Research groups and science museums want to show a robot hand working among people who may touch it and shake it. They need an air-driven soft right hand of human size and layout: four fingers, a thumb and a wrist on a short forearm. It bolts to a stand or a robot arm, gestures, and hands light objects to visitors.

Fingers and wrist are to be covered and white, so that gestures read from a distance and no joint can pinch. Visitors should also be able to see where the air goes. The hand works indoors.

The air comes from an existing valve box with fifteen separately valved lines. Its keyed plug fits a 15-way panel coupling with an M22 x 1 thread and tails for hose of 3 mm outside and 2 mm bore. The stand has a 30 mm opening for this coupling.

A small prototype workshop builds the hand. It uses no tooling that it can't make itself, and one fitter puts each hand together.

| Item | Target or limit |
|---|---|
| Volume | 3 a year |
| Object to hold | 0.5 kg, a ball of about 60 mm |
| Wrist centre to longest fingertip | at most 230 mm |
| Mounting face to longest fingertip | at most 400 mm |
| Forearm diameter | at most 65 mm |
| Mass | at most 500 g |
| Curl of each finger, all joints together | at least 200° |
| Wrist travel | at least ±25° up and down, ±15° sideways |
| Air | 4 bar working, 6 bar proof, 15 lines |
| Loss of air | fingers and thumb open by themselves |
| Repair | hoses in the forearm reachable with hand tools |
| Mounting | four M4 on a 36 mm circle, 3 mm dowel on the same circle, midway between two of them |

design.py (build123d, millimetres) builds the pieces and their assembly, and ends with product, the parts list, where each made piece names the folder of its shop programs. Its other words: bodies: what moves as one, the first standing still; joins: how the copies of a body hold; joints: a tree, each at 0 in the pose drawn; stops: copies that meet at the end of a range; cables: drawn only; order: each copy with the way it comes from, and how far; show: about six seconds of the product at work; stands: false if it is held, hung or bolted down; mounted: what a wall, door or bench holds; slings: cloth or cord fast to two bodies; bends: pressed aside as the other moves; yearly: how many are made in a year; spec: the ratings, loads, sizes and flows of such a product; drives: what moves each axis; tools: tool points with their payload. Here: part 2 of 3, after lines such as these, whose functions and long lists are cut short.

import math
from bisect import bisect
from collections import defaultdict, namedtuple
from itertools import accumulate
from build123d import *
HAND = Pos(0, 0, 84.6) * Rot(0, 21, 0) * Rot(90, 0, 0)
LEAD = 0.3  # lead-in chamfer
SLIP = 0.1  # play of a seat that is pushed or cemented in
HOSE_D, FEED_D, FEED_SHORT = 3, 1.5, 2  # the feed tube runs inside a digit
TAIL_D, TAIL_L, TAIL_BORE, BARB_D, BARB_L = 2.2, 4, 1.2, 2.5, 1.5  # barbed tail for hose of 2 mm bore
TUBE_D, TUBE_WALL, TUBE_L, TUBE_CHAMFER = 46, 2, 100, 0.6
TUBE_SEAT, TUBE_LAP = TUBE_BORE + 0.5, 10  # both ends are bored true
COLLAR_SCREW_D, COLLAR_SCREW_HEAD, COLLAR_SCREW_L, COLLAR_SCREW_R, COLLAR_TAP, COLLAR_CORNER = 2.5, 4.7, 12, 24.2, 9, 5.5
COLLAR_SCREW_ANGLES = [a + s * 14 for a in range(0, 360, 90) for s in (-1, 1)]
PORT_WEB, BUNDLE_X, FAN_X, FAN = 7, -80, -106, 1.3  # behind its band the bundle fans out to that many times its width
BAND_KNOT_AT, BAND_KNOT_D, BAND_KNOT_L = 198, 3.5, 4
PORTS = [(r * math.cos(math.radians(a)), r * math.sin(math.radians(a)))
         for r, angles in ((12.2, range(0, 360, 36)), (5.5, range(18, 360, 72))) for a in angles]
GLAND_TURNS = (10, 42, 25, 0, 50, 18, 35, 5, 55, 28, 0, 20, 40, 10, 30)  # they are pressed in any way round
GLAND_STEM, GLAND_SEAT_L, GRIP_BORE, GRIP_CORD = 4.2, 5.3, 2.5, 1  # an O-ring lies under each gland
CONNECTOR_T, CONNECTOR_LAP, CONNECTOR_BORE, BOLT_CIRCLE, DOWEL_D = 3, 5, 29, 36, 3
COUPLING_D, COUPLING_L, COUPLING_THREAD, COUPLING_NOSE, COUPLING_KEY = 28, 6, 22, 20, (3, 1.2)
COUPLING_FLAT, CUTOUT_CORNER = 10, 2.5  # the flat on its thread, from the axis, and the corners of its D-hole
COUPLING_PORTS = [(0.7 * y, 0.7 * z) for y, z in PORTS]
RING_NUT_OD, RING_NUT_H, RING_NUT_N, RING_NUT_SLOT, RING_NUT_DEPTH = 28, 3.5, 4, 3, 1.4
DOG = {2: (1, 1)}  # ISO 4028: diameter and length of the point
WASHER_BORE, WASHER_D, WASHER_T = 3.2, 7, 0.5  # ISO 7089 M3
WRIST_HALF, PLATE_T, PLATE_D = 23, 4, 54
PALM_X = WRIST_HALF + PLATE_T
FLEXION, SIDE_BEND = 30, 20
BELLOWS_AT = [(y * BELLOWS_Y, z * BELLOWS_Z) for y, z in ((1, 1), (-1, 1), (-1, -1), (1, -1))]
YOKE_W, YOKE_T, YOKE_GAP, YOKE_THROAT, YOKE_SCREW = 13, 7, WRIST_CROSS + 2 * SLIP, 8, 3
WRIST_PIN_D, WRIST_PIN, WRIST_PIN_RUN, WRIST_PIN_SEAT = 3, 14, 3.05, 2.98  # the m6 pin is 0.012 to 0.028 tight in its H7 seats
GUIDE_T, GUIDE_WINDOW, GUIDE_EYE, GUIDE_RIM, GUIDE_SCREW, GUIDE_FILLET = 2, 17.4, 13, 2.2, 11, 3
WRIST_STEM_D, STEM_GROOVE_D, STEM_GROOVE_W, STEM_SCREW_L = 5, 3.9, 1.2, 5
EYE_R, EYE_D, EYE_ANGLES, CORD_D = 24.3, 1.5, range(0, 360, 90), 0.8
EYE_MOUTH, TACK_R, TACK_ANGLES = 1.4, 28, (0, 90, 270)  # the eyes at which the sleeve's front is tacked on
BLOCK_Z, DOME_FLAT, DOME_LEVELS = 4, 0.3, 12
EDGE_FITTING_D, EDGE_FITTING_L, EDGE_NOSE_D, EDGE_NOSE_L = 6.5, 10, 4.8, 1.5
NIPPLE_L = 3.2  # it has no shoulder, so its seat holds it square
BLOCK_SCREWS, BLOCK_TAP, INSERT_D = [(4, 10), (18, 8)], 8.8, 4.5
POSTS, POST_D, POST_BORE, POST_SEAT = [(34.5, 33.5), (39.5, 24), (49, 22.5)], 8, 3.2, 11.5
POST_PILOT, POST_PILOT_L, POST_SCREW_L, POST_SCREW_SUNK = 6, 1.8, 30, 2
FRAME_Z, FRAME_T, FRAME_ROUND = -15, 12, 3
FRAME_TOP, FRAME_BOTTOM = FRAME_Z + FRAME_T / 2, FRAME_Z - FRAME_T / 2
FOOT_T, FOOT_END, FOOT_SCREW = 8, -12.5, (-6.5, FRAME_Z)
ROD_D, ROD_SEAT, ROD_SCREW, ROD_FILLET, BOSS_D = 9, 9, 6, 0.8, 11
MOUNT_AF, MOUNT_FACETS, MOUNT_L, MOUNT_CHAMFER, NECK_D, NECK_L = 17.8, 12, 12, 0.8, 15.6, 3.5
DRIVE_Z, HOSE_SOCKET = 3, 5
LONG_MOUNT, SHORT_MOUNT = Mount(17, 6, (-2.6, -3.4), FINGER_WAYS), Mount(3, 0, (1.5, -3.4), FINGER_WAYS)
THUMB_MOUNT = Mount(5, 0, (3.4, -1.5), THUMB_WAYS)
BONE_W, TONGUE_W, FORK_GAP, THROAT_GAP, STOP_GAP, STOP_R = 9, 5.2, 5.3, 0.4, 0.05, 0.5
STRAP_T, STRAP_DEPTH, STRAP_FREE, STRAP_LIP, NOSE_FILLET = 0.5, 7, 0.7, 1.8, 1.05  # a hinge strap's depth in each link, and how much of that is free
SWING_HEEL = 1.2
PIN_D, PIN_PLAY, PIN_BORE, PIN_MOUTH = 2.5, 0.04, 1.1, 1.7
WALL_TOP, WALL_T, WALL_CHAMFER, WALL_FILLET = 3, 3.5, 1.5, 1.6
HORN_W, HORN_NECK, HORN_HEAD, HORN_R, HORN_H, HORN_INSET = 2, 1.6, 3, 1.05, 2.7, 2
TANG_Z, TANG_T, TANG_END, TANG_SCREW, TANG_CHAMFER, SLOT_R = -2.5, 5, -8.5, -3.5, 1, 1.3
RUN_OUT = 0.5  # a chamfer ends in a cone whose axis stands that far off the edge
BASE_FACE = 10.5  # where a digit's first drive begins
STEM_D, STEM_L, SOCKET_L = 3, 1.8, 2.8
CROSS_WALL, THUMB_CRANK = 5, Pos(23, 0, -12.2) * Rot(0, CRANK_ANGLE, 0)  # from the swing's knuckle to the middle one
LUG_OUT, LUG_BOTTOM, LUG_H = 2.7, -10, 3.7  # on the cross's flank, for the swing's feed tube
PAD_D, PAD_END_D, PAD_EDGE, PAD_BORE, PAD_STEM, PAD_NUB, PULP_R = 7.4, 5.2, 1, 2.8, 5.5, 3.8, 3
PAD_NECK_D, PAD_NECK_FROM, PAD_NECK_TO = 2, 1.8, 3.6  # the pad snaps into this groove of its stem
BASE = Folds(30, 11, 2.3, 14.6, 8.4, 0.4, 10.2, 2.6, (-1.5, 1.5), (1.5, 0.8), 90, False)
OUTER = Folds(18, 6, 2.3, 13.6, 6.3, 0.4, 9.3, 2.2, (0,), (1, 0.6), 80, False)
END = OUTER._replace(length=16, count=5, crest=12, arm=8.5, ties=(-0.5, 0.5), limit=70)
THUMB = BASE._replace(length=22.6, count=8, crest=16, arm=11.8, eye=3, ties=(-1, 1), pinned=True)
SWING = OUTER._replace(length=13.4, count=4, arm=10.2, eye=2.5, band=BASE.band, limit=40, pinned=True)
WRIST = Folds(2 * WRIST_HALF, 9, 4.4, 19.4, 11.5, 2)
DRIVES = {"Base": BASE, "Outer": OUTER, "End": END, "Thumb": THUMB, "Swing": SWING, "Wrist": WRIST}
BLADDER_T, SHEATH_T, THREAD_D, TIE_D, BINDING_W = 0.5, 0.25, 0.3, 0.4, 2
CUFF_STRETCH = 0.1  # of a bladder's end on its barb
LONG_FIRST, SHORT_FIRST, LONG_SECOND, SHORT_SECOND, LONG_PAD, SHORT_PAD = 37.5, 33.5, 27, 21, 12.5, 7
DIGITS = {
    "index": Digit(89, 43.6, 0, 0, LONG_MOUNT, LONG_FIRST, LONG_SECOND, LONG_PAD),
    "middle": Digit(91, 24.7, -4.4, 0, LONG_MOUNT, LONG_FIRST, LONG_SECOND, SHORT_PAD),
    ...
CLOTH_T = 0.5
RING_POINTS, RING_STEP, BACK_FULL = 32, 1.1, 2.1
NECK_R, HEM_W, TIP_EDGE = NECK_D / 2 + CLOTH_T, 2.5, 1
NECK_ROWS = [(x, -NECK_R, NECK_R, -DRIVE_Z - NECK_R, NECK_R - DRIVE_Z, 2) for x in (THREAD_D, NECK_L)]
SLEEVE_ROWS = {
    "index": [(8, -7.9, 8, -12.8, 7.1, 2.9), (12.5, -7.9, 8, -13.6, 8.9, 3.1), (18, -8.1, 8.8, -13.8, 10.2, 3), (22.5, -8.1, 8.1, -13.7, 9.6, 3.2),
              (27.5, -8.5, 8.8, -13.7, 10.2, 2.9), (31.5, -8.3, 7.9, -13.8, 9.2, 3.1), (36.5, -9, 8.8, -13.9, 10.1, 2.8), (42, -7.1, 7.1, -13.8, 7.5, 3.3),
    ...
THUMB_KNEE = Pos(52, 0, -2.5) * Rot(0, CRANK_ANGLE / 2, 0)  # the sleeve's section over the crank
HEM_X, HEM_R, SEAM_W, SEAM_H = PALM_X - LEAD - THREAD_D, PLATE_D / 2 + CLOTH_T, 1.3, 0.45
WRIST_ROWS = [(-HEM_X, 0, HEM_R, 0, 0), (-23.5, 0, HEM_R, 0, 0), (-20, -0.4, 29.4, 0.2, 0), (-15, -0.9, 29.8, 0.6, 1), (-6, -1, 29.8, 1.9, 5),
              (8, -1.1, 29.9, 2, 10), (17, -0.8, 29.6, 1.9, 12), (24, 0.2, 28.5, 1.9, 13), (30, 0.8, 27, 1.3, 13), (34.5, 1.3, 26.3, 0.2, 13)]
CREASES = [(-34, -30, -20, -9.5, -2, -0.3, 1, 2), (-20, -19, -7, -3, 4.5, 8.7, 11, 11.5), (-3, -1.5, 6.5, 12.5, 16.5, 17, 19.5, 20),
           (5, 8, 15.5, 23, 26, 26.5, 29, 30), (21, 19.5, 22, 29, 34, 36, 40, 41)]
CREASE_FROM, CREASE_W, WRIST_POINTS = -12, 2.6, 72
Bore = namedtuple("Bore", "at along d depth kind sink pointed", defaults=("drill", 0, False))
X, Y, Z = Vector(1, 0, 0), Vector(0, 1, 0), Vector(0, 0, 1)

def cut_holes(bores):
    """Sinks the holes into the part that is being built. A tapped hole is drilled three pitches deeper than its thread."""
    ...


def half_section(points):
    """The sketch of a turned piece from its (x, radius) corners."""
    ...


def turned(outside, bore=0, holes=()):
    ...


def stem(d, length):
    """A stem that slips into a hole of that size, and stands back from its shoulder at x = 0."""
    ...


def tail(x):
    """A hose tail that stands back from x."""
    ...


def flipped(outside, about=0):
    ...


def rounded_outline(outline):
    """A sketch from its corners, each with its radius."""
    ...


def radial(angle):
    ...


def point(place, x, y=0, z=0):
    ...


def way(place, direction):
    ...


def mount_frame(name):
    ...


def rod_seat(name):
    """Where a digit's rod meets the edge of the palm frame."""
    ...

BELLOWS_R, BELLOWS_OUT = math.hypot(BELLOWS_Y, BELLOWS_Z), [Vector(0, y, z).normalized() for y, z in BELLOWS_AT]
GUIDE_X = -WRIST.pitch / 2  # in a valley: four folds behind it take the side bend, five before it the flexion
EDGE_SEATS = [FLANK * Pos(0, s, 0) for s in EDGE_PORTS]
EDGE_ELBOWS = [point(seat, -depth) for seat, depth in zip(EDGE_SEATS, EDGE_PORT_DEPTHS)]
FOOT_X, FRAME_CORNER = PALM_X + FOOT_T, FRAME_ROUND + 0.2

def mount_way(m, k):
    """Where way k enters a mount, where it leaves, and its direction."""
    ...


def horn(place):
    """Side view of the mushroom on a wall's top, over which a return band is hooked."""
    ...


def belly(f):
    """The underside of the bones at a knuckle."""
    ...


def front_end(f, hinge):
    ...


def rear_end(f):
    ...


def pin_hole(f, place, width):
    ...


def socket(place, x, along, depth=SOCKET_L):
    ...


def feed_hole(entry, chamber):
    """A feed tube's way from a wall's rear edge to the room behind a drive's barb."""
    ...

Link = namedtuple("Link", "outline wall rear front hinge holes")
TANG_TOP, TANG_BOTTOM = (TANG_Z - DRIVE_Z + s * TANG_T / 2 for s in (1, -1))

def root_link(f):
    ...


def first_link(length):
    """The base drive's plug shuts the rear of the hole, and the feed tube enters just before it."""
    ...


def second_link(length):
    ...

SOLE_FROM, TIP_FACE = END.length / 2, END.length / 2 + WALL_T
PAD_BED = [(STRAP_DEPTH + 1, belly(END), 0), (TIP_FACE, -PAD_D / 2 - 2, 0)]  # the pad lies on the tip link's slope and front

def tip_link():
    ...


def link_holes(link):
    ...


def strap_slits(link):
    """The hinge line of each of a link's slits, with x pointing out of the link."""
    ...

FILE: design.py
def digit_link(link):
    with BuildPart() as part:
        extrude(Plane.XZ * rounded_outline(link.outline), amount=BONE_W / 2, both=True)
        if link.wall:
            chamfer(part.edges().filter_by(Axis.X).group_by(Axis.Z)[-1], WALL_CHAMFER)
        if f := link.rear:
            extrude(horn(Pos(f.length / 2 + HORN_INSET, 0)), amount=HORN_W / 2, both=True)
            if f.pinned:
                with Locations(*[(0, s * (TONGUE_W + BONE_W) / 2, -f.arm) for s in (-1, 1)]):
                    Box(2 * (f.eye + STOP_GAP), BONE_W, 2 * f.eye, mode=Mode.SUBTRACT)
        if f := link.front:
            extrude(link.hinge * horn(Pos(-f.length / 2 - HORN_INSET, 0)), amount=HORN_W / 2, both=True)
            if f.pinned:
                with Locations(link.hinge * Pos(0, 0, -f.arm)):
                    Box(2 * (f.eye + THROAT_GAP), FORK_GAP, 4 * f.eye, mode=Mode.SUBTRACT)
        for slit in strap_slits(link):
            with Locations(slit):
                Box(2 * STRAP_DEPTH, BONE_W, STRAP_T + SLIP, mode=Mode.SUBTRACT)
        cut_holes(link_holes(link))
    return part.part


def tanged_link(f):
    """The tang's edges are chamfered to clear the corners of its slot."""
    size = TANG_CHAMFER + RUN_OUT
    with BuildPart() as part:
        add(digit_link(root_link(f)))
        for z in (TANG_TOP + RUN_OUT, TANG_BOTTOM - RUN_OUT):
            with BuildSketch(Plane.YZ.offset(NECK_L)):
                with Locations(*[(s * BONE_W / 2, z) for s in (-1, 1)]):
                    RegularPolygon(size, 4)
            extrude(amount=TANG_END - NECK_L, mode=Mode.SUBTRACT)
            with Locations(*[Plane((NECK_L, s * BONE_W / 2, z), x_dir=-X, z_dir=Y * -s) for s in (-1, 1)]):
                Cone(size, 0, size, align=(Align.CENTER, Align.CENTER, Align.MIN), mode=Mode.SUBTRACT)
    return part.part


def make_root_link():
    return tanged_link(BASE)


def make_long_first_link():
    return digit_link(first_link(LONG_FIRST))


def make_short_first_link():
    return digit_link(first_link(SHORT_FIRST))


def make_long_second_link():
    return digit_link(second_link(LONG_SECOND))


def make_short_second_link():
    return digit_link(second_link(SHORT_SECOND))


def make_tip_link():
    return digit_link(tip_link())


def make_thumb_root_link():
    return tanged_link(THUMB)


# The thumb's cross and metacarpal each have their two hinges at right angles on one wall, so that base and swing each have a drive and a band of their own.
# tongue: its knuckle; half: the other half, as a link; place: where that lies; holes: the air ways
Twisted = namedtuple("Twisted", "tongue half place holes")
QUARTER_TURN = Pos(0, 0, -DRIVE_Z) * Rot(90, 0, 0) * Pos(0, 0, DRIVE_Z)  # about the mount's axis
CROSS_FACE = THUMB.length / 2 + CROSS_WALL
SWING_AT, THUMB_MIDDLE_AT = Pos(CROSS_FACE + SWING.length / 2, 0, 0) * QUARTER_TURN, QUARTER_TURN.inverse() * THUMB_CRANK


def cross_link():
    """Its cheeks slope down to a heel, on which the metacarpal's shoulders land at the end of the swing. The thumb grips with its swing on this stop,
    since the work turns it the way that the air does: together they bring 0.5 N m, or 65 MPa."""
    back, heel, slope = -SWING.length / 2 - CROSS_WALL, SWING.eye + SWING_HEEL, math.radians(SWING.limit) - STOP_GAP / SWING.eye
    outline = [((SWING.eye - heel * math.sin(slope)) / math.cos(slope), -heel - SWING.arm, 0),
               (SWING.eye, -SWING.eye * math.tan(slope / 2) - SWING.arm, SWING.eye),
               *front_end(SWING, 0)[1:], (back, WALL_TOP, 0), (back, -heel - SWING.arm, 4)]
    return Twisted(THUMB, Link(outline, None, None, SWING, Pos(), []), SWING_AT,
                   [socket(Pos(), THUMB.length / 2, X), socket(QUARTER_TURN, CROSS_FACE, -X),
                    feed_hole((THUMB.length / 2 + 1.7, -BONE_W / 2 - 1, LUG_BOTTOM), point(QUARTER_TURN, CROSS_FACE - SOCKET_L + 0.1))])


def cranked(x, z, radius=0):
    p = point(THUMB_CRANK, x, 0, z)
    return p.X, p.Z, radius


def metacarpal_link():
    rear, front, back_turn = SWING.length / 2, -OUTER.length / 2, QUARTER_TURN.inverse()
    heel, shoulder = cranked(front, belly(OUTER)), cranked(front - WALL_T - 0.5, WALL_TOP)
    outline = [(rear, shoulder[1], 0), (rear, heel[1], 0), heel, *[cranked(*p) for p in front_end(OUTER, 0)], shoulder]
    return Twisted(SWING, Link(outline, None, None, OUTER, THUMB_CRANK, []), back_turn,
                   [socket(Pos(), rear, X), socket(THUMB_MIDDLE_AT, front, -X),
                    feed_hole(point(back_turn, rear, BONE_W / 2, -9), point(THUMB_MIDDLE_AT, front - SOCKET_L))])


def twisted_holes(link):
    fork = [pin_hole(link.half.front, link.place * link.half.hinge, BONE_W)] if link.half.front.pinned else []
    return [pin_hole(link.tongue, Pos(), TONGUE_W), *fork, *link.holes]


def twisted_link(link, lug=False):
    f = link.tongue
    face = f.length / 2 + CROSS_WALL
    with BuildPart() as part:
        add(digit_link(Link([*rear_end(f), (face, belly(f), 4), (face, WALL_TOP, 0)], None, f, None, None, [])))
        add(link.place * digit_link(link.half))
        if lug:
            with Locations((face, -BONE_W / 2, LUG_BOTTOM)):
                Box(CROSS_WALL, LUG_OUT, LUG_H, align=(Align.MAX, Align.MAX, Align.MIN))
        cut_holes(link.holes)
    return part.part


def make_thumb_cross():
    """The swing's feed tube curls up into the lug, well past the base joint's bend, and is cemented over 5 mm all round."""
    return twisted_link(cross_link(), lug=True)


def make_thumb_metacarpal():
    return twisted_link(metacarpal_link())


HINGE_PIN = [(x - BONE_W / 2, (PIN_D - PIN_PLAY) / 2 - less) for x, less in ((0, 0.15), (LEAD, 0), (BONE_W - LEAD, 0), (BONE_W, 0.15))]
PIN_MOUTHS = [Bore(X * s * BONE_W / 2, X * -s, PIN_BORE, 1, sink=PIN_MOUTH) for s in (-1, 1)]


def make_hinge_pin():
    """It slips into fork and tongue, and the fold tie that runs through its bore keeps it there."""
    return turned(HINGE_PIN, PIN_BORE, PIN_MOUTHS)


def make_hinge_strap():
    """The layer of a drive that cannot stretch: polyamide webbing, with its warp along the digit and its edges sealed by the cut."""
    with BuildPart() as strap:
        with BuildSketch():
            RectangleRounded(2 * STRAP_DEPTH - SLIP, BONE_W, 0.5)
        extrude(amount=STRAP_T)
    return strap.part


def pad_bed():
    """Side view of the room that the tip link takes in its pad."""
    return Plane.XZ * rounded_outline([(0, belly(END), 0), *PAD_BED, (TIP_FACE, PAD_D, 0), (0, PAD_D, 0)])


def pad_socket():
    """The room that the plug's headed stem takes in its pad."""
    steps = [(0, PAD_BORE), (PAD_NECK_FROM, PAD_BORE), (PAD_NECK_FROM + 2 * LEAD, PAD_NECK_D), (PAD_NECK_TO, PAD_NECK_D), (PAD_NECK_TO, PAD_BORE), (PAD_STEM, PAD_BORE)]
    return turned([(TIP_FACE + x, d / 2) for x, d in steps])


def tip_pad(length):
    """A soft tip, snapped over the head of the plug's stem. Its crowned pulp carries on the belly and steps up to a narrow, square-ended nub.
    Over the pad the finished sleeve is brushed with clear silicone, which soaks the knit, so that rubber grips the work."""
    end = TIP_FACE + length
    with BuildPart() as pad:
        pulp = [(SOLE_FROM, 0, 0), (SOLE_FROM, belly(END), 0), (end - 2 * PAD_NUB, belly(END), PULP_R + 0.5), (end - PAD_NUB, 0, 0)]
        extrude(Plane.XZ * rounded_outline(pulp), amount=PAD_D / 2 - 0.2, both=True)
        fillet([e for e in pad.edges().filter_by(Axis.Y, reverse=True) if (e @ 0.5).X > SOLE_FROM + SLIP and (e @ 0.5).Z < -1], PULP_R)
        revolve(rounded_outline([(TIP_FACE, 0, 0), (TIP_FACE, PAD_D / 2, 0), (end - PAD_NUB, PAD_D / 2, PAD_EDGE), (end, PAD_END_D / 2, PAD_EDGE),
                                 (end, 0, 0)]), Axis.X)
        extrude(pad_bed(), amount=PAD_D, both=True, mode=Mode.SUBTRACT)
        add(pad_socket(), mode=Mode.SUBTRACT)
    return pad.part


def make_long_tip_pad():
    return tip_pad(LONG_PAD)


def make_short_tip_pad():
    return tip_pad(SHORT_PAD)


# ---------------------------------------------------------------- drives
# A drive is a folded silicone bladder in a polyamide sheath that takes the pressure, bound onto a barb and a plug.
# The sheath is woven as wide as the crests, and a lacing gathers it into every valley and carries the hoop load there.

def cuff_bore(f):
    return f.valley - 2 * (BLADDER_T + SHEATH_T)


def cuff_length(f):
    return (f.length - f.count * f.pitch) / 2


def fold_section(f, layer, past=0):
    """Half section of all that lies inside a drive's wall, up to that far out from the bladder's inner face."""
    under = BLADDER_T + SHEATH_T - layer
    hollow, ridge = f.gap / 2 + under, (f.pitch - f.gap) / 2 - under  # radii of the bends
    end, low, high = f.length / 2 - THREAD_D + past, f.valley / 2 - under, f.crest / 2 - under
    with BuildSketch() as sketch:
        with BuildLine():
            edge = Polyline((end, low), (end, 0), (-end, 0), (-end, low), (-f.count * f.pitch / 2, low))
            edge = JernArc(edge @ 1, (1, 0), hollow, 90)
            for k in range(f.count):
                edge = Line(edge @ 1, ((edge @ 1).X, high - ridge))
                edge = JernArc(edge @ 1, (0, 1), ridge, -180)
                edge = Line(edge @ 1, ((edge @ 1).X, low + hollow))
                edge = JernArc(edge @ 1, (0, -1), hollow, 180 if k < f.count - 1 else 90)
            Line(edge @ 1, (end, low))
        make_face()
    return sketch.sketch


def folded_hose(f, inner, outer):
    with BuildPart() as hose:
        revolve(fold_section(f, outer) - fold_section(f, inner, 1), Axis.X)
    return hose.part


def bladder(f):
    return folded_hose(f, 0, BLADDER_T)


def sheath(f):
    return folded_hose(f, BLADDER_T, BLADDER_T + SHEATH_T)


def make_base_bladder():
    return bladder(BASE)


def make_outer_bladder():
    return bladder(OUTER)


def make_end_bladder():
    return bladder(END)


def make_thumb_bladder():
    return bladder(THUMB)


def make_swing_bladder():
    return bladder(SWING)


def make_wrist_bladder():
    return bladder(WRIST)


def make_base_sheath():
    return sheath(BASE)


def make_outer_sheath():
    return sheath(OUTER)


def make_end_sheath():
    return sheath(END)


def make_thumb_sheath():
    return sheath(THUMB)


def make_swing_sheath():
    return sheath(SWING)


def make_wrist_sheath():
    return sheath(WRIST)


def spigot(f):
    """From the shoulder at x = 0: the seat for a cuff, and the bead that keeps its binding on."""
    r, x = (cuff_bore(f) + CUFF_STRETCH) / 2, cuff_length(f) + f.gap / 2 + BLADDER_T
    return [(0, r), (x - 0.3, r), (x, r + 0.2), (x + 0.3, r + 0.2), (x + 0.8, r - 0.3)]


# Outside of each turned fitting as (x, radius), and its bore.
# A stem is pushed in by hand and bedded in epoxy, which seals it; the drive's thrust keeps it seated
GROOVE = [(-(PLATE_T + s * STEM_GROOVE_W) / 2, d / 2) for s in (1, -1) for d in (WRIST_STEM_D - SLIP, STEM_GROOVE_D)[::s]]
WRIST_STEM = [*stem(WRIST_STEM_D, PLATE_T)[:2], *GROOVE, stem(WRIST_STEM_D, PLATE_T)[2]]  # no epoxy: its set screw enters the groove
PLAIN_TIP = stem(STEM_D, WALL_T + PAD_STEM - 0.2)
TIP_NECK = [(-WALL_T - x, d / 2) for x, s in ((PAD_NECK_TO, 1), (PAD_NECK_FROM, -1)) for d in (STEM_D - SLIP, PAD_NECK_D)[::s]]
FITTINGS = {
    "inlet barb": (tail(-WALL_T) + stem(STEM_D, WALL_T) + spigot(BASE), TAIL_BORE),
    "end plug": (stem(STEM_D, STEM_L) + spigot(BASE), 0),
    "through barb": (stem(STEM_D, STEM_L) + spigot(OUTER), 1.6),
    "swing plug": (stem(STEM_D, STEM_L) + spigot(OUTER), 0),
    "tip plug": (PLAIN_TIP[:2] + TIP_NECK + PLAIN_TIP[2:] + spigot(OUTER), 0),
    "hose nipple": (tail(-NIPPLE_L) + flipped(stem(STEM_D, NIPPLE_L), -NIPPLE_L / 2), TAIL_BORE),
    "wrist barb": (tail(-PLATE_T) + WRIST_STEM + spigot(WRIST), TAIL_BORE),
    "wrist plug": (WRIST_STEM + spigot(WRIST), 0),
}
INLET_WAY = Bore((spigot(BASE)[-1][0], 0, 0), -X, 1.8, 5, pointed=True)


def make_inlet_barb():
    return turned(*FITTINGS["inlet barb"], [INLET_WAY])


def make_through_barb():
    return turned(*FITTINGS["through barb"])


def make_end_plug():
    return turned(*FITTINGS["end plug"])


def make_swing_plug():
    return turned(*FITTINGS["swing plug"])


def make_tip_plug():
    return turned(*FITTINGS["tip plug"])


def make_hose_nipple():
    return turned(*FITTINGS["hose nipple"])


def make_wrist_barb():
    return turned(*FITTINGS["wrist barb"])


def make_wrist_plug():
    return turned(*FITTINGS["wrist plug"])


def whipping(seat, r, width):
    """Close turns of nylon thread: they start on the bare seat and run up over the cloth, of that radius."""
    with BuildPart() as turns:
        revolve(half_section([(0, seat), (0, r + THREAD_D), (width, r + THREAD_D), (width, r), (THREAD_D, r), (THREAD_D, seat)]), Axis.X)
    return turns.part


def cuff_whipping(f):
    """It lies against the wall. A new bladder is bound onto the old barbs."""
    return whipping(spigot(f)[0][1], f.valley / 2, BINDING_W)


def neck_whipping():
    """It binds a sleeve's hem on its mount's neck."""
    return whipping((NECK_D - SLIP) / 2, NECK_R, HEM_W)


def fold_lacing(f):
    """One braided line from binding to binding: it follows the folds, and is hitched round every valley, where it carries 18 N at the most.
    It is drawn square"""
    cloth = BLADDER_T + SHEATH_T
    with BuildPart() as lacing:
        with BuildSketch():
            with Locations((0, (f.valley + THREAD_D) / 2)), GridLocations(f.pitch, 0, f.count - 1, 1):
                Rectangle(THREAD_D, THREAD_D)
        revolve(axis=Axis.X)
        extrude(Rot(-90, 0, 0) * (fold_section(f, cloth + THREAD_D / 2, THREAD_D - BINDING_W) - fold_section(f, cloth + 0.01)), amount=THREAD_D / 2, both=True)
    return lacing.part


def fold_tie(f):
    """Braided cord over the tied valleys and under the middle of the strap, or through the hollow pin. It swings about the hinge, so that every fold
    shares the stroke, and carries 15 N a leg. An eye that is knotted in its top keeps the return band on the crests. It is drawn square"""
    foot = -f.arm if f.pinned else -f.arm - STRAP_T / 2
    r, side, knee = f.valley / 2 + THREAD_D, BONE_W / 2, f.eye - f.arm + WALL_FILLET
    with BuildPart() as tie:
        with BuildSketch(*[Plane.YZ.offset(k * f.pitch) for k in f.ties]):
            Rectangle(HORN_W + 2 * (f.band[0] + THREAD_D), f.crest / 2 + f.band[1] + THREAD_D, align=(Align.CENTER, Align.MIN))
            Rectangle(HORN_W + 2 * f.band[0], f.crest / 2 + f.band[1], align=(Align.CENTER, Align.MIN), mode=Mode.SUBTRACT)
            for more, mode in ((TIE_D, Mode.ADD), (0, Mode.SUBTRACT)):
                Circle(r + more, mode=mode)
                Polygon((r + more, 0), (-r - more, 0), (-side - more, knee), (side + more, knee), align=None, mode=mode)
        extrude(amount=TIE_D / 2, both=True)
        with BuildSketch(Plane.XZ.offset(side), Plane.XZ.offset(-side - TIE_D)):
            for x in (k * f.pitch for k in f.ties):
                Polygon((x + TIE_D / 2, knee), (x - TIE_D / 2, knee), (-TIE_D / 2, foot), (TIE_D / 2, foot), align=None)
        extrude(amount=TIE_D)
        with Locations((0, 0, foot)):
            if f.pinned:
                Cylinder(PIN_BORE / 2, BONE_W + 2 * TIE_D, rotation=(90, 0, 0))
            else:
                Box(TIE_D, BONE_W + 2 * TIE_D, TIE_D, align=(Align.CENTER, Align.CENTER, Align.MAX))
    return tie.part


def make_bundle_band():
    """It is knotted on the side of the little finger."""
    r = math.hypot(*PORTS[0]) + HOSE_D / 2 + 0.5
    with BuildPart() as band:
        Torus(r, 0.5, rotation=(0, 90, 0))
        with Locations(Plane(radial(BAND_KNOT_AT) * (r - 0.2), z_dir=radial(BAND_KNOT_AT))):
            Cone(BAND_KNOT_D / 4, BAND_KNOT_D / 2, BAND_KNOT_L, align=(Align.CENTER, Align.CENTER, Align.MIN))
    return band.part


def return_band(f):
    """A rubber ring, stretched by a quarter, from horn to horn over the crests. Outer bands can share a horn: one lies on the other."""
    (width, thick), horn_at = f.band, f.length / 2 + HORN_INSET
    hook, crest = horn_at + HORN_NECK / 2 + 0.1, (f.count - 1) * f.pitch / 2 + 0.6
    neck, top = WALL_TOP + HORN_R - thick / 2, f.crest / 2
    stagger, rise = (thick / 2, f.length / 2) if f in (OUTER, END) else (0, horn_at)
    under = [(-hook - 3, neck - stagger), (-rise, neck - stagger), (-crest, top), (crest, top), (rise + 0.2, neck + stagger), (hook + 3, neck + stagger)]
    with BuildPart() as band:
        with BuildSketch():
            RectangleRounded(2 * (hook + width), HORN_W + 2 * width, width)
            Rectangle(2 * hook, HORN_W, mode=Mode.SUBTRACT)
        extrude(amount=top + 2)
        with BuildSketch(Plane.XZ):
            Polygon(*under, *[(x, z + thick) for x, z in under[::-1]], align=None)
        extrude(amount=BONE_W, both=True, mode=Mode.INTERSECT)
    return band.part


# ---------------------------------------------------------------- sleeves
# Each is one piece of stretch knit, cut flat, sewn along its length and steamed on a last. A digit's seam lies inside, along the belly

BASE_AT, THUMB_AT = (Pos(BASE_FACE + f.length / 2, 0, DRIVE_Z) for f in (BASE, THUMB))  # on the mount
THUMB_OUTER = Pos(0, 0, -DRIVE_Z) * THUMB_AT * SWING_AT * THUMB_MIDDLE_AT


def flowing(stations, rows):
    """Gives the row at any station, on curves that pass through the given rows and never overshoot them."""
    rates = [[(v - u) / (q - p) for u, v in zip(a, b)] for a, b, p, q in zip(rows, rows[1:], stations, stations[1:])]
    slopes = [rates[0], *([2 * p * q / (p + q) if p * q > 0 else 0 for p, q in zip(a, b)] for a, b in zip(rates, rates[1:])), rates[-1]]

    def row(s):
        k = max(min(bisect(stations, s), len(rates)) - 1, 0)
        h = stations[k + 1] - stations[k]
        t = (s - stations[k]) / h
        return [(1 + 2 * t) * (1 - t) ** 2 * a + t * (1 - t) ** 2 * h * p + t * t * (3 - 2 * t) * b + t * t * (t - 1) * h * q
                for a, b, p, q in zip(rows[k], rows[k + 1], slopes[k], slopes[k + 1])]
    return row


def ring(place, x, y0, y1, z0, z1, full, slant=0):
    """Points round one section of a digit's sleeve: an egg, with its arched back over the folds and its rounded belly under the bone."""
    half, points = (y1 - y0) / 2, []
    widest = max(z1 - 1.15 * half, (z0 + z1) / 2)
    for j in range(RING_POINTS):
        out = radial(360 * j / RING_POINTS - 90)
        high, n = (z1 - widest, min(full, BACK_FULL)) if out.Z > 0 else (widest - z0, full)
        out /= (abs(out.Y) ** n + abs(out.Z) ** n) ** (1 / n)
        y = y0 + half + half * out.Y
        points.append(point(place, x + y * math.tan(math.radians(slant)), y, widest + high * out.Z))
    return points


def sleeve_end(name):
    """The frame of a digit's outer rows, and the x of the sleeve's end in it."""
    d = DIGITS[name]
    end = d.second + TIP_FACE + d.pad + CLOTH_T + SLIP
    return (THUMB_OUTER, end) if name == "thumb" else (Pos(), BASE_AT.position.X + d.first + end)


def digit_rings(name):
    """The rings of a digit's sleeve at even steps, from its hem to the rounded edge of its square end."""
    outer, end = sleeve_end(name)
    lengths = [(Pos(), "thumb root"), (THUMB_KNEE, "thumb knee")] * (name == "thumb") + [(outer, name)]
    _, y0, y1, z0, z1, full = SLEEVE_ROWS[name][-1]
    rings = [*[ring(Pos(), *row) for row in NECK_ROWS], *[ring(place, *row) for place, length in lengths for row in SLEEVE_ROWS[length]],
             *[ring(outer, end - back, y0 + less, y1 - less, z0 + less, z1 - less, full) for back, less in ((TIP_EDGE, 0), (0, TIP_EDGE / 2))]]
    run = [0, *accumulate(sum((q - p).length for p, q in zip(a, b)) / RING_POINTS for a, b in zip(rings, rings[1:]))]
    row, count = flowing(run, [[c for p in r for c in p] for r in rings]), round(run[-1] / RING_STEP)
    return [[Vector(*c[j:j + 3]) for j in range(0, len(c), 3)] for c in (row(run[-1] * k / count) for k in range(count + 1))]


def wrist_rings():
    """The rings of the wrist's sleeve, each from its seam round to its seam."""
    stations = [row[0] for row in WRIST_ROWS]
    row, count = flowing(stations, WRIST_ROWS), round((stations[-1] - stations[0]) / RING_STEP)
    creases = flowing([180 * k / (len(CREASES[0]) - 1) for k in range(len(CREASES[0]))], list(zip(*CREASES)))
    rings = []
    for k in range(count + 1):
        x, y, r, fold, slant = row(stations[0] + (stations[-1] - stations[0]) * k / count)
        lean, points = math.tan(math.radians(slant)), []
        for angle in (90 + 360 * j / WRIST_POINTS for j in range(WRIST_POINTS)):
            out = radial(angle)
            here = x - (y + r * out.Y) * lean
            rise = math.prod(1 - math.exp(-((here - at) / CREASE_W) ** 2) for at in creases(abs((angle - CREASE_FROM + 180) % 360 - 180)))
            p = Y * y + out * (r + fold * rise)
            points.append(p + X * (x - p.Y * lean))
        rings.append(points)
    return rings


def ring_normal(r):
    return (r[len(r) // 4] - r[0]).cross(r[len(r) // 2] - r[0]).normalized()


def lining(rings, closed):
    """The same rings on the inner face of the cloth."""
    out = []
    for i, r in enumerate(rings):
        along = [b - a for a, b in zip(rings[i - 1], rings[i + 1])] if 0 < i < len(rings) - 1 else [ring_normal(r)] * len(r)
        out.append([p - (r[(j + 1) % len(r)] - r[j - 1]).cross(along[j]).normalized() * CLOTH_T for j, p in enumerate(r)])
    tip = [(p + q) / 2 - ring_normal(rings[-1]) * CLOTH_T for p, q in zip(out[-1], rings[-1])]
    return [*out[:-1], tip] if closed else out


def stocking(rings):
    """The faces of a closed form through the rings: its mouth, its skin and its tip."""
    skin = Face.make_surface_from_array_of_points([[*r, r[0]] for r in rings], min_deg=3)
    hem, tip = (Face(Wire([min(skin.edges(), key=lambda e: (e @ 0.5 - r[RING_POINTS // 2]).length)])) for r in (rings[0], rings[-1]))
    return hem, skin, tip


def digit_sleeve(name):
    rings = digit_rings(name)
    outside, inside = stocking(rings), stocking(lining(rings, closed=True))
    with BuildPart() as cloth:
        add(Solid(Shell([Face(outside[0].outer_wire(), [inside[0].outer_wire()]), *outside[1:], *inside[1:]])))
    return cloth.part


def make_index_sleeve():
    return digit_sleeve("index")


def make_middle_sleeve():
    return digit_sleeve("middle")


def make_short_sleeve():
    return digit_sleeve("ring")


def make_thumb_sleeve():
    return digit_sleeve("thumb")


def welted(rings):
    """A form through the rings, along which a seam stands up as a welt; under the binding it lies flat."""
    sections = []
    for r in rings:
        start, end = (r[0] + (r[j] - r[0]).normalized() * SEAM_W / 2 for j in (1, -1))
        cloth = Edge.make_spline([start, *r[1:], end], parameters=list(range(len(r) + 1)))
        ridge = r[0] + Z * SEAM_H * min(max((r[0].X + WRIST_HALF) / HEM_W, 0), 1)
        sections.append(Wire([cloth, *(Edge.make_line(p, ridge) for p in (start, end))]))
    return Solid.make_loft(sections)


def make_wrist_sleeve():
    """Its rear hem is bound on the rear plate. Its slanted front is stretched over the front plate, and draws in beyond it."""
    rings = wrist_rings()
    outside, inside = (welted(side).faces().sort_by(Axis.X) for side in (rings, lining(rings, closed=False)))
    with BuildPart() as cloth:
        add(Solid(Shell([*outside[1:-1], *inside[1:-1], *(Face(outside[k].outer_wire(), [inside[k].outer_wire()]) for k in (0, -1))])))
    return cloth.part

def sleeve_tack():
    """A knotted loop through an eye of the front plate, which catches the wrist sleeve's knit from inside"""
    low, high = Vector((PLATE_T + EYE_MOUTH) / 2, EYE_R + EYE_D / 2), Vector(PLATE_T, TACK_R - THREAD_D)
    with BuildPart() as tack:
        with BuildSketch():
            with Locations((low + high) / 2):
                for more, mode in ((2 * THREAD_D, Mode.ADD), (0, Mode.SUBTRACT)):
                    Rectangle(high.X - low.X + more, high.Y - low.Y + more, mode=mode)
        extrude(amount=THREAD_D / 2, both=True)
    return tack.part


# ---------------------------------------------------------------- standard parts

def screw(d, length, head_d=0, head_h=0):
    """ISO 4762 with a head's height, ISO 10642 with its diameter only, ISO 4026 with neither."""
    r, lead = d / 2, 0.12 * d
    head = [(r, 0), (head_d / 2, 0), (head_d / 2, head_h)] if head_h else [(r, r - head_d / 2), (head_d / 2, 0)] if head_d else [(r, 0)]
    with BuildPart() as part:
        with BuildSketch(Plane.XZ):
            Polygon((0, -length), (r - lead, -length), (r, lead - length), *head, (0, head_h), align=None)
        revolve(axis=Axis.Z)
        with BuildSketch(Plane.XY.offset(head_h)):
            RegularPolygon(d * (0.4 if head_h else 0.32 if head_d else 0.24), 6, major_radius=False)
        extrude(amount=-d / 2, mode=Mode.SUBTRACT)
    return part.part


def pan_screw(d, length):
    """ISO 7045."""
    with BuildPart() as part:
        Cylinder(d / 2, length, align=(Align.CENTER, Align.CENTER, Align.MAX))
        chamfer(part.edges().sort_by(Axis.Z)[0], 0.12 * d)
        Cylinder(d, 0.8 * d, align=(Align.CENTER, Align.CENTER, Align.MIN))
        fillet(part.edges().sort_by(Axis.Z)[-1], 0.44 * d)
        with BuildSketch(Plane.XY.offset(0.3 * d)):
            with PolarLocations(0, 2, angular_range=180):
                Rectangle(d, d / 4)
        extrude(amount=d, mode=Mode.SUBTRACT)
    return part.part


def dog_screw(d, length):
    """ISO 4028."""
    with BuildPart() as part:
        add(screw(d, length - DOG[d][1]))
        with Locations((0, 0, -length)):
            Cylinder(DOG[d][0] / 2, DOG[d][1], align=(Align.CENTER, Align.CENTER, Align.MIN))
    return part.part


def dowel_pin(d, length):
    """ISO 2338."""
    with BuildPart() as pin:
        Cylinder(d / 2, length, align=(Align.CENTER, Align.CENTER, Align.MIN))
        chamfer(pin.edges().filter_by(GeomType.CIRCLE), LEAD)
    return pin.part


def heat_set_insert(d, outside, length):
    """It is pressed in hot with a flat platen until it lies flush, so that the piece that is screwed on bears on it."""
    with BuildPart() as part:
        with BuildSketch():
            Circle(outside / 2)
            Circle(d / 2, mode=Mode.SUBTRACT)
        extrude(amount=-length)
    return part.part


def washer():
    with BuildPart() as part:
        with BuildSketch():
            Circle(WASHER_D / 2)
            Circle(WASHER_BORE / 2, mode=Mode.SUBTRACT)
        extrude(amount=WASHER_T)
    return part.part


def o_ring(bore, cord):
    with BuildPart() as part:
        Torus((bore + cord) / 2, cord / 2)
    return part.part


def ring_nut():
    with BuildPart() as nut:
        Cylinder(RING_NUT_OD / 2, RING_NUT_H, align=(Align.CENTER, Align.CENTER, Align.MIN))
        chamfer(nut.edges(), LEAD)
        with Locations((0, 0, RING_NUT_H / 2)):
            Cylinder(COUPLING_THREAD / 2, RING_NUT_H, mode=Mode.SUBTRACT)
            with PolarLocations(RING_NUT_OD / 2, RING_NUT_N):
                Box(2 * RING_NUT_DEPTH, RING_NUT_SLOT, RING_NUT_H, mode=Mode.SUBTRACT)
    return nut.part


def hose_coupling():
    """Panel half of a multi-tube coupling. The plug from the valve box enters its keyway one way only, and is drawn on by a collar"""
    with BuildPart() as coupling:
        add(turned([(-COUPLING_NOSE, COUPLING_THREAD / 2 - 0.5), (0.5 - COUPLING_NOSE, COUPLING_THREAD / 2), (0, COUPLING_THREAD / 2),
                    (0, COUPLING_D / 2), (COUPLING_L, COUPLING_D / 2)]))
        with Locations((-COUPLING_NOSE, 0, COUPLING_THREAD / 2)):
            Box(COUPLING_NOSE, COUPLING_KEY[0], 2 * COUPLING_KEY[1], mode=Mode.SUBTRACT)
        with Locations((0, 0, -COUPLING_FLAT)):
            Box(COUPLING_NOSE, COUPLING_THREAD, COUPLING_THREAD, align=(Align.MAX, Align.CENTER, Align.MAX), mode=Mode.SUBTRACT)
        barb = turned(flipped(tail(-COUPLING_L)))
        with Locations(*[(0, y, z) for y, z in COUPLING_PORTS]):
            add(barb)
        cut_holes([Bore((-COUPLING_NOSE, y, z), X, d, depth) for y, z in COUPLING_PORTS
                   for d, depth in ((BARB_D, TAIL_L), (TAIL_BORE, COUPLING_NOSE + COUPLING_L + TAIL_L))])
    return coupling.part


# ---------------------------------------------------------------- where the copies go, how they are joined, and in which order

places, bodies = defaultdict(list), defaultdict(list)
joins, joints, stops, bends, slings, drives, flows, cables, order = ([] for _ in range(9))
WORKING_BAR = 4


def put(piece, place, body):
    """Notes a copy at its place in the hand frame, and gives its name."""
    places[piece].append(HAND * place)
    bodies[body].append(f"{piece}-{len(places[piece])}")
    return bodies[body][-1]


def world(place, x=0, y=0, z=0):
    return list(point(HAND * place, x, y, z))


def heading(place, direction):
    return list(way(HAND * place, direction))


def step(copies, place, direction, travel=30):
    return {"put": [copies] if isinstance(copies, str) else copies, "from": heading(place, direction), "travel": travel}


def group(name, steps):
    order.append({"group": name, "steps": steps})
    return "@" + name


def facing(at, direction):
    """The place of a screw or pin whose z points that way."""
    return Plane(at, z_dir=direction).location


def air(inlet, outlet):
    flows.append({"of": "air", "bar": WORKING_BAR, "in": inlet, "out": outlet, "bore": 1})


def hinge(name, on, moves, place, axis, limits, ends, torque, speed, shared=None, strap=None):
    joints.append({"name": name, "type": "hinge", "on": on, "moves": moves, "at": world(place), "axis": heading(place, axis), "range": limits,
                   **({"flexes": strap} if strap else {})})
    drives.append({"joint": name, "by": ends, "rated": torque[0], "peak": torque[1], "speed": speed, **({"with": shared} if shared else {})})


def lay_drive(size, place, body, ends):
    """One bladder in its laced sheath, centred on that place. ends: fitting and body, behind and in front. Gives its steps, its sheath and its fittings."""
    f, (on, moves) = DRIVES[size], (end[1] for end in ends)
    inner, outer, lacing = (put(f"{size} {piece}", place, body) for piece in ("bladder", "sheath", "lacing"))
    steps, fittings, bindings = [{"put": [c], "in_place": how} for c, how in ((inner, "threaded"), (outer, "threaded"), (lacing, "tied"))], [], []
    cuff = next(name for name, other in DRIVES.items() if other.valley == f.valley)
    for (piece, side), end in zip(ends, (place, place * Rot(0, 0, 180))):
        fittings.append(put(piece, end * Pos(-f.length / 2, 0, 0), side))
        bindings.append(put(f"{cuff} binding", end * Pos(-f.length / 2, 0, 0), side))
        joins.extend([[inner, fittings[-1], "press"], [bindings[-1], outer, "tie"], [bindings[-1], fittings[-1], "tie"]])
        steps.append(step(fittings[-1], end, -X, 8))
    joins.append([lacing, outer, "tie"])
    slings.extend([soft, on, moves] for soft in (inner, outer, lacing))
    air(world(place, -f.length / 2 - 1), world(place))
    return [*steps, {"put": bindings, "in_place": "wound"}], outer, fittings


# Axes of the digits: drive, its rear and front fitting, rated and peak torque in N m, speed. The folds push on a circle that shrinks as they open.
# At 4 bar, less the band, the drives give at half and at the whole of their range:
# base 0.36 and 0.27, middle 0.25 and 0.15, end 0.15 and 0.08, thumb 0.47 and 0.31, swing 0.27 and 0.19.
# Middle and end joint each have their own folds on one air line. The end's are smaller, as its lever is, and the work decides how far each bends.
Knuckle = namedtuple("Knuckle", "size rear front torque speed")
KNUCKLES = {
    "base": Knuckle("Base", "Inlet barb", "End plug", (0.25, 0.35), 600),
    "middle": Knuckle("Outer", "Through barb", "Through barb", (0.14, 0.25), 600),
    "end": Knuckle("End", "Through barb", "Tip plug", (0.08, 0.14), 600),
    "thumb base": Knuckle("Thumb", "Inlet barb", "End plug", (0.3, 0.5), 400),
    "thumb swing": Knuckle("Swing", "Through barb", "Swing plug", (0.15, 0.25), 400),
}


def lay_knuckle(digit, joint, place, on, moves, rear_link, front_link):
    """A digit's joint: strap or pin, drive, next link, fold tie and return band. Gives its steps of assembly."""
    name = f"{digit} {joint}"
    k = KNUCKLES.get(name) or KNUCKLES[joint]
    f = DRIVES[k.size]
    drive, cover, fittings = lay_drive(k.size, place, on, [(k.rear, on), (k.front, moves)])
    pivot = place * Pos(0, 0, -f.arm)
    tie, band = put(f"{k.size} fold tie", place, on), put(f"{k.size} band", place, on)
    steps = [step(group(f"{name} drive", drive), place, X), step(front_link, place, X)]
    if f.pinned:
        bearing = put("Hinge pin", pivot * Rot(0, 0, 90), on)
        steps.append(step(bearing, place, Y))
        hinge(name, on, moves, pivot, Y, [0, f.limit], fittings, k.torque, k.speed)
    else:
        bearing = put("Hinge strap", pivot * Pos(0, 0, -STRAP_T / 2), on)
        steps.insert(0, step(bearing, place, X))
        joins.extend([bearing, link, "glue"] for link in (rear_link, front_link))
        hinge(name, on, moves, pivot, Y, [0, f.limit], [bearing, fittings[1]], k.torque, k.speed, f"{digit} middle" if joint == "end" else None, bearing)
    joins.extend([[fittings[0], rear_link, "glue"], [fittings[1], front_link, "glue"], [tie, bearing, "tie"], [tie, cover, "tie"]])
    joins.extend([band, link, "tie"] for link in (rear_link, front_link))  # hooked over the horns
    slings.append([band, on, moves])
    stops.append({"joint": name, "at": f.limit, "between": [front_link, rear_link]})
    return [*steps, {"put": [band], "in_place": "opened"}, {"put": [tie], "in_place": "tied"}]


def feed_tube(name, k, run, body, place, hole, straight_from=0):
    """From way k of a mount, past the hinges' ends, into a link's wall; it ends a little short of its hole's floor."""
    frame, (rear, front, along) = mount_frame(name), mount_way(DIGITS[name].mount, k)
    hose(FEED_D, [("palm", frame, rear + along * HOSE_SOCKET, along), ("palm", frame, front, along), *run,
                  *[(body, place, hole.at + hole.along * inside, hole.along) for inside in (straight_from, hole.depth - FEED_SHORT)]])
    return world(place, *(hole.at + hole.along * (hole.depth - FEED_SHORT)))


def lay_finger(name, frame):
    """Root and first link of a finger. Gives them, their steps, the place of the middle joint, and where its air enters."""
    d, base, first = DIGITS[name], frame * BASE_AT, f"{name} first"
    links = [put("Root link", frame * Pos(0, 0, DRIVE_Z), "palm"), put("Long first link" if d.first == LONG_FIRST else "Short first link", base, first)]
    inlet = feed_tube(name, 1, [("palm", base, (-14, -5.8, -5.2), (1, 0, -0.6)), ("palm", base, (0, -5.7, -9.4), X),
                                 (first, base, (9.5, -6.1, -8.2), (1, 0, 0.4))], first, base, first_link(d.first).holes[-1])
    return links, lay_knuckle(name, "base", base, "palm", first, *links), base * Pos(d.first, 0, 0), inlet


def lay_thumb(frame):
    """The same for the thumb. Its base closes it toward the fingers; its swing leans it out before the palm."""
    base, first = frame * THUMB_AT, "thumb first"
    swing = base * SWING_AT
    links = [put("Thumb root link", frame * Pos(0, 0, DRIVE_Z), "palm"), put("Thumb cross", base, "thumb cross"), put("Thumb metacarpal", swing, first)]
    past_base = {s: [("palm", base, (-10, s * 6, -6.2), (1, 0, -0.85)), ("palm", base, (0, s * 5.9, -11.4), X)] for s in (-1, 1)}
    curl = "thumb cross", base, (8.5, -6.3, -13.7), (1, 0, -0.1)
    air(feed_tube("thumb", 2, [*past_base[-1], curl], "thumb cross", base, cross_link().holes[-1], FEED_D), world(swing))
    inlet = feed_tube("thumb", 1, [*past_base[1], ("thumb cross", swing, (-1, -9, -9.6), (1, 0.05, 0))], first, swing, metacarpal_link().holes[-1])
    return links, [*lay_knuckle("thumb", "base", base, "palm", "thumb cross", *links[:2]),
                   *lay_knuckle("thumb", "swing", swing, "thumb cross", first, *links[1:])], swing * THUMB_MIDDLE_AT, inlet


def lay_digit(name):
    """A whole digit on its mount, with its hoses. Gives the steps that fit it to the palm frame."""
    d, frame, thumb = DIGITS[name], mount_frame(name), name == "thumb"
    links, steps, middle, inlet = lay_thumb(frame) if thumb else lay_finger(name, frame)
    end, chain = middle * Pos(d.second, 0, 0), ["palm", f"{name} first", f"{name} second", f"{name} tip"]
    links += [put("Long second link" if d.second == LONG_SECOND else "Short second link", middle, chain[2]), put("Tip link", end, chain[3])]
    steps += lay_knuckle(name, "middle", middle, *chain[1:3], *links[-3:-1]) + lay_knuckle(name, "end", end, *chain[2:], *links[-2:])
    air(inlet, world(end))
    pad = put("Long tip pad" if d.pad == LONG_PAD else "Short tip pad", end, chain[3])
    mount = put({LONG_MOUNT: "Long mount", SHORT_MOUNT: "Short mount", THUMB_MOUNT: "Thumb mount"}[d.mount], frame, "palm")
    tang_screw = put("Tang screw", frame * facing((TANG_SCREW, 0, TANG_Z - TANG_T / 2 + DOG[2][1] - STEM_SCREW_L), -Z), "palm")
    rod_screw = put("Rod screw", rod_seat(name) * facing((-ROD_SCREW, 0, -FRAME_T / 2), -Z), "palm")
    cut = "Short" if d.first == SHORT_FIRST else name.capitalize()
    sleeve = put(f"{cut} sleeve", frame * Pos(0, 0, DRIVE_Z), chain[1])
    binding = put("Sleeve binding", frame, "palm")
    slings.append([sleeve, chain[0], chain[3]])
    bends.extend([sleeve, c] for body in [chain[2], *["thumb cross"] * thumb] for c in bodies[body])
    joins.extend([[pad, f"Tip plug-{len(places['Tip plug'])}", "snap"], [links[0], mount, "glue"], [binding, sleeve, "tie"], [binding, mount, "tie"]])
    digit = group(name, [{"put": [links[0]]}, *steps, step(pad, end, X), step(mount, frame, -X), step(tang_screw, frame, -Z),
                         {"put": [sleeve], "in_place": "opened"}, {"put": [binding], "in_place": "wound"}])
    return [step(digit, frame, X, 140), step(rod_screw, Pos(), -Z)]


def lay_wrist_and_palm():
    here = Pos()
    plates = [put("Rear wrist plate", Pos(-PALM_X, 0, 0), "forearm"), put("Front wrist plate", Pos(WRIST_HALF, 0, 0), "palm")]
    cross, trunnion = put("Wrist cross", here, "wrist cross"), put("Wrist trunnion", Rot(0, 90, 0), "wrist cross")
    pin = put("Wrist pin", facing(Y * -WRIST_PIN / 2, Y), "wrist cross")
    joins.extend([pin, c, "press"] for c in (cross, trunnion))
    steps, plate_screws = [{"put": [cross]}], []
    for piece, place, body, pivot in (("Rear yoke", Rot(90, 0, 0), "forearm", trunnion), ("Front yoke", Rot(0, 0, 180), "palm", pin)):
        steps += [step(put(piece, place, body), place, -X), step(pivot, place, Y)]
        yoke_screws = [put("Yoke screw", place * facing((-PALM_X, s * YOKE_SCREW, 0), -X), body) for s in (-1, 1)]  # with threadlocker
        rim, top = point(place, PLATE_T / 2 - PALM_X), BELLOWS_R + STEM_GROOVE_D / 2 + STEM_SCREW_L
        plate_screws.append([step(yoke_screws, place, -X, 60),
                             *[step(put("Stem screw", facing(rim + out * top, out), body), here, out) for out in BELLOWS_OUT]])
    guide = Plane.YZ.offset(GUIDE_X - GUIDE_T / 2).location
    bellows = [lay_drive("Wrist", Pos(0, y, z), "wrist cross", [("Wrist barb", "forearm"), ("Wrist plug", "palm")]) for y, z in BELLOWS_AT]
    guided = group("wrist drives", [{"put": [put("Wrist guide", guide, "wrist cross")]}, *[s for b in bellows for s in b[0]]])
    steps += [step(guided, here, -X, 50), step([put("Guide screw", guide * facing((0, s * GUIDE_SCREW, 0), -Z), "wrist cross") for s in (-1, 1)], here, -X)]
    # Two neighbouring bellows give 1.75 N m in side bend and 1.9 in flexion with the wrist straight, and 1.3 at its limits; sleeve and hoses take some.
    # Weight and payload ask 0.9 at the most
    hinge("wrist side bend", "forearm", "wrist cross", here, Z, [-SIDE_BEND, SIDE_BEND], [bellows[2][2][0], "Wrist guide-1"], (0.8, 1.7), 200, "wrist flexion")
    hinge("wrist flexion", "wrist cross", "palm", here, Y, [-FLEXION, FLEXION], ["Wrist guide-1", bellows[0][2][1]], (0.8, 1.7), 200, "wrist side bend")
    blocks = [put("Palm block", here, "palm"), put("Edge block", here, "palm")]
    block_screws = [put("Block screw", facing((WRIST_HALF, s * y, z), -X), "palm") for s in (-1, 1) for y, z in BLOCK_SCREWS]
    nipples = [put("Hose nipple", Pos(PALM_X + NIPPLE_L, p.Y, 0), "palm") for p in EDGE_ELBOWS]
    fittings = [put("Edge fitting", seat, "palm") for seat in EDGE_SEATS]
    joins.extend([c, blocks[1], "glue"] for c in nipples + fittings)
    for elbow, seat in zip(EDGE_ELBOWS, EDGE_SEATS):
        air(world(here, PALM_X - TAIL_L + 1, elbow.Y), world(seat, EDGE_FITTING_L - 1))
    edge = group("edge", [{"put": [blocks[1]]}, step(nipples, here, -X), *[step(fitting, seat, X) for fitting, seat in zip(fittings, EDGE_SEATS)]])
    caps = [put("Cap insert", Pos(x, y, POST_SEAT) * Rot(0, -90, 0), "palm") for x, y in POSTS]
    inserts = [put("Block insert", facing((PALM_X, y, z), -X), "palm") for y, z in BLOCK_SCREWS]
    joins.extend([c, blocks[0], "glue"] for c in caps)
    joins.extend([c, blocks[0], "press"] for c in inserts)
    back = group("back", [{"put": [blocks[0]]}, step(caps, here, Z), step(inserts, here, -X)])
    heel = group("heel", [{"put": [plates[1]]}, step(edge, here, X, 45), step(back, here, Z, 45), step(block_screws, here, -X)])
    cover, hem = put("Wrist sleeve", here, "wrist cross"), put("Hem binding", Pos(-HEM_X - THREAD_D, 0, 0), "forearm")
    slings.append([cover, "forearm", "palm"])
    joins.extend([hem, bound, "tie"] for bound in (plates[0], cover))
    tacks = [put("Sleeve tack", Pos(WRIST_HALF, 0, 0) * Rot(a, 0, 0), "palm") for a in TACK_ANGLES]
    joins.extend([tack, *to] for tack in tacks for to in ((plates[1], "tie"), (cover, "sew")))
    collar = group("collar", [{"put": [put("Collar", Pos(COLLAR_X, 0, 0), "forearm")]}, step(put("Hose carrier", Pos(CARRIER_X, 0, 0), "forearm"), here, X, 45)])
    collar_screws = [put("Collar screw", facing(radial(a) * COLLAR_SCREW_R - X * WRIST_HALF, X), "forearm") for a in COLLAR_SCREW_ANGLES]
    posts = [put("Palm post", Pos(x, y, BLOCK_Z) * Rot(0, 90, 0), "palm") for x, y in POSTS]
    post_screws = [put("Post screw", facing((x, y, FRAME_BOTTOM + POST_SCREW_SUNK), -Z), "palm") for x, y in POSTS]
    foot = [step(put(piece, facing((FOOT_X + x, *FOOT_SCREW), X), "palm"), here, X, 45) for piece, x in (("Washer", 0), ("Foot screw", WASHER_T))]
    return [*steps, step(plates[0], here, -X), *plate_screws[0], step(collar, here, -X), step(collar_screws, here, X, 70), step(heel, here, X), *plate_screws[1],
            step(posts, here, -Z, 50), step(put("Palm frame", here, "palm"), here, -Z), step(post_screws, here, -Z, 45), *foot,
            {"put": [cover], "in_place": "opened"}, {"put": [hem], "in_place": "wound"}, *[{"put": [tack], "in_place": "tied"} for tack in tacks]]


def lay_forearm():
    """Rings and glands slide up the loose hoses, and the hoses are pushed on the coupling in the open.
    Its nose then stands out of the tube, where it is led into the connector plate's D-hole."""
    here, rear = Pos(), Pos(CONNECTOR_X, 0, 0)
    rings = [put("Grip ring", facing((CARRIER_X + GLAND_SEAT_L - GRIP_CORD / 2, y, z), X), "forearm") for y, z in PORTS]
    glands = defaultdict(list)
    for piece, (y, z), turn in zip(["Hose gland", "Long hose gland"] * 5 + ["Slim hose gland"] * 5, PORTS, GLAND_TURNS):
        glands[piece].append(put(piece, Pos(CARRIER_X, y, z) * Rot(turn, 0, 0), "forearm"))
        joins.append([glands[piece][-1], "Hose carrier-1", "press"])
    tube, plate = put("Forearm tube", rear, "forearm"), put("Connector plate", rear, "forearm")
    joins.extend([[tube, "Collar-1", "glue"], [plate, tube, "glue"]])
    return [*[step(small, here, -X) for small in (rings, *glands.values())],
            {"put": [put("Bundle band", Pos(BUNDLE_X, 0, 0), "forearm")], "in_place": "opened"}, step(put("Hose coupling", rear, "forearm"), here, -X),
            step(tube, here, -X, TUBE_L + COUPLING_NOSE + TUBE_LAP), step(plate, here, -X),
            step(put("Ring nut", rear * facing(X * -CONNECTOR_T, -X), "forearm"), here, -X)]


def lay_stop_cords():
    """Four braided cords from plate to plate come taut at the wrist's limits; their slack lies in an S. They bear 600 N and take 80 at stall."""
    for angle, limit in zip(EYE_ANGLES, (SIDE_BEND, FLEXION) * 2):
        half = WRIST_HALF * math.cos(math.radians(limit / 2)) + EYE_R * math.sin(math.radians(limit / 2))
        eye, sag = radial(angle) * EYE_R, radial(angle + 90) * 0.95 * math.sqrt(half ** 2 - WRIST_HALF ** 2) / 2
        out, wide = X * WRIST_HALF / 2 + sag, radial(angle) * (EYE_R + HOSE_D / 2)
        hose(CORD_D, [("forearm", Pos(), eye - X * WRIST_HALF, out), ("wrist cross", Pos(), wide - X * WRIST_HALF + out, X),
                      ("wrist cross", Pos(), wide + X * WRIST_HALF - out, X), ("palm", Pos(), eye + X * WRIST_HALF, out)], "white fabric")


def hose(d, through, finish="translucent white plastic"):
    cables.append({"d": d, "finish": finish,
                   "through": [[body, world(place, *at), heading(place, Vector(direction).normalized())] for body, place, at, direction in through]})


# Lines to the digits: port on the carrier, place in the wrist's lanes, middle of its slack in the wrist, way in the mount, and the open loop over the palm
LINES = [
    ("thumb", 10, (8.4, 1.5), (13, 1.5), 0,
     [(46.5, 8.5, 2), (57.5, 17.5, 1), (59, 31.5, 2), (46.5, 46.5, 13), (25.5, 56, 24), (3, 54, 16.5), (6, 40.5, 3.5), (10.5, 39.5, -0.5)]),
    ("thumb", 1, (11.5, 1.5), (17, 1.5), 2,
     [(52, 13.5, -1.5), (56, 18, -2.5), (57, 31, -2), (41.5, 45.5, 15), (27.5, 54.5, 29.5), (2, 52.5, 19.5), (7, 39, 7), (17.5, 38.5, -2.5)]),
    ("thumb", 0, (15.6, 0), (21.5, 0), 1,
     [(50.5, 16.5, 0), (54.5, 21, 0.5), (55.5, 32, 3.5), (37, 42, 21), (17.5, 48, 26), (6.5, 46.5, 16.5), (6, 45, 11), (7.5, 43.5, 5.5)]),
    ("index", 11, (-8.4, 1.5), (-13, 1.5), 0, [(33.5, -7.5, 1.5), (64.5, 6.5, 5.5), (62, 17, 12.5), (55, 51.5, 11.5), (60.5, 55, 3)]),
    ("index", 13, (-8.4, -1.5), (-13, -1.5), 1, [(67, 1.5, 5.5), (67, 7.5, 9), (61.5, 23.5, 18.5), (60.5, 30, 18.5), (61, 43, 7)]),
    ("middle", 12, (-11.5, 1.5), (-17, 1.5), 0, [(35, -10.5, 1.5), (55, -10, 1.5), (59.5, 35.5, 26), (61, 41.5, 20.5), (64, 43.5, 11)]),
    ("middle", 6, (-11.5, -1.5), (-17, -1.5), 1, [(54, -11.5, -2.5), (58.5, -12.5, 2.5), (66, 17, 19.5), (66, 25.5, 14.5), (67.5, 29.5, 5)]),
    ("ring", 9, (11.5, -1.5), (22, -5), 0, [(43.5, 11, -4), (52.5, 13, -5)]),
    ("ring", 14, (8.4, -1.5), (18, -1.5), 1, [(44, 7, -1.5), (53.5, 10, -2.5)]),
    ("little", 5, (EDGE_ELBOWS[0].Y, 0), (-24.5, 11), 0,
     [(63.5, -32.5, -9.5), (61, -26.5, -16.5), (58, -23.5, -17), (48, -20.5, -12), (39, -19.5, -8.5), (32, -16, -6.5), (30.5, 0, -3.5), (33.5, 3.5, -3.5)]),
    ("little", 4, (EDGE_ELBOWS[1].Y, 0), (-24.5, -8.5), 1,
     [(67, -27, -2.5), (72.5, -22, -12.5), (64.5, -15, -17), (54.5, -12.5, -12), (39.5, -15.5, -7.5), (31.5, -11, -7.5), (30.5, -3.5, -7), (34.5, 0.8, -6)]),
]
WRIST_LINES, NOTCH_TURN = (2, 3, 7, 8), (6.2, 10)  # ports of the four bellows, and where their hoses turn toward the carrier's notches


def lay_hoses():
    here = Pos()

    def along(body, x, at):
        return body, here, (x, *at), X

    def from_coupling(port, free):
        return [along("forearm", CONNECTOR_X + COUPLING_L + TAIL_L, COUPLING_PORTS[port]), along("forearm", FAN_X, [FAN * v for v in PORTS[port]]),
                *[along("forearm", x, PORTS[port]) for x in (BUNDLE_X, COLLAR_X - free)]]

    for port, at in zip(WRIST_LINES, BELLOWS_AT):
        sy, sz = (math.copysign(1, v) for v in at)
        turn = "forearm", here, (COLLAR_X + 1, sy * NOTCH_TURN[0], sz * NOTCH_TURN[1]), (1, sy * 0.75, 0)
        hose(HOSE_D, [*from_coupling(port, TUBE_LAP), turn, along("forearm", -PALM_X - TAIL_L, at)])
    for name, port, lane, bow, k, loop in LINES:
        frame, (rear, front, slant) = mount_frame(name), mount_way(DIGITS[name].mount, k)
        run = [*from_coupling(port, 1 if name == "little" else 3.5), along("forearm", -PALM_X, lane), along("forearm", -WRIST_HALF, lane), along("wrist cross", 0, bow),
               along("palm", WRIST_HALF, lane)]
        start = Pos(PALM_X, *lane)
        if name == "little":  # through the edge block, and on from its fitting
            hose(HOSE_D, [*run[:-1], along("palm", PALM_X - TAIL_L, lane)])
            start = EDGE_SEATS[k] * Pos(EDGE_FITTING_L, 0, 0)
            run = [("palm", start, (-HOSE_SOCKET, 0, 0), X)]
        spots = [start.position, *map(Vector, loop), point(frame, *rear)]
        turns = [("palm", here, b, (b - a) / (b - a).length ** 2 + (c - b) / (c - b).length ** 2) for a, b, c in zip(spots, spots[1:], spots[2:])]
        end = rear + slant * HOSE_SOCKET if k else front - slant * (NECK_L + TAIL_L + WALL_T - BASE_FACE)
        hose(HOSE_D, [*run, ("palm", start, (0, 0, 0), X), *turns, ("palm", frame, rear, slant), ("palm", frame, end, slant)])
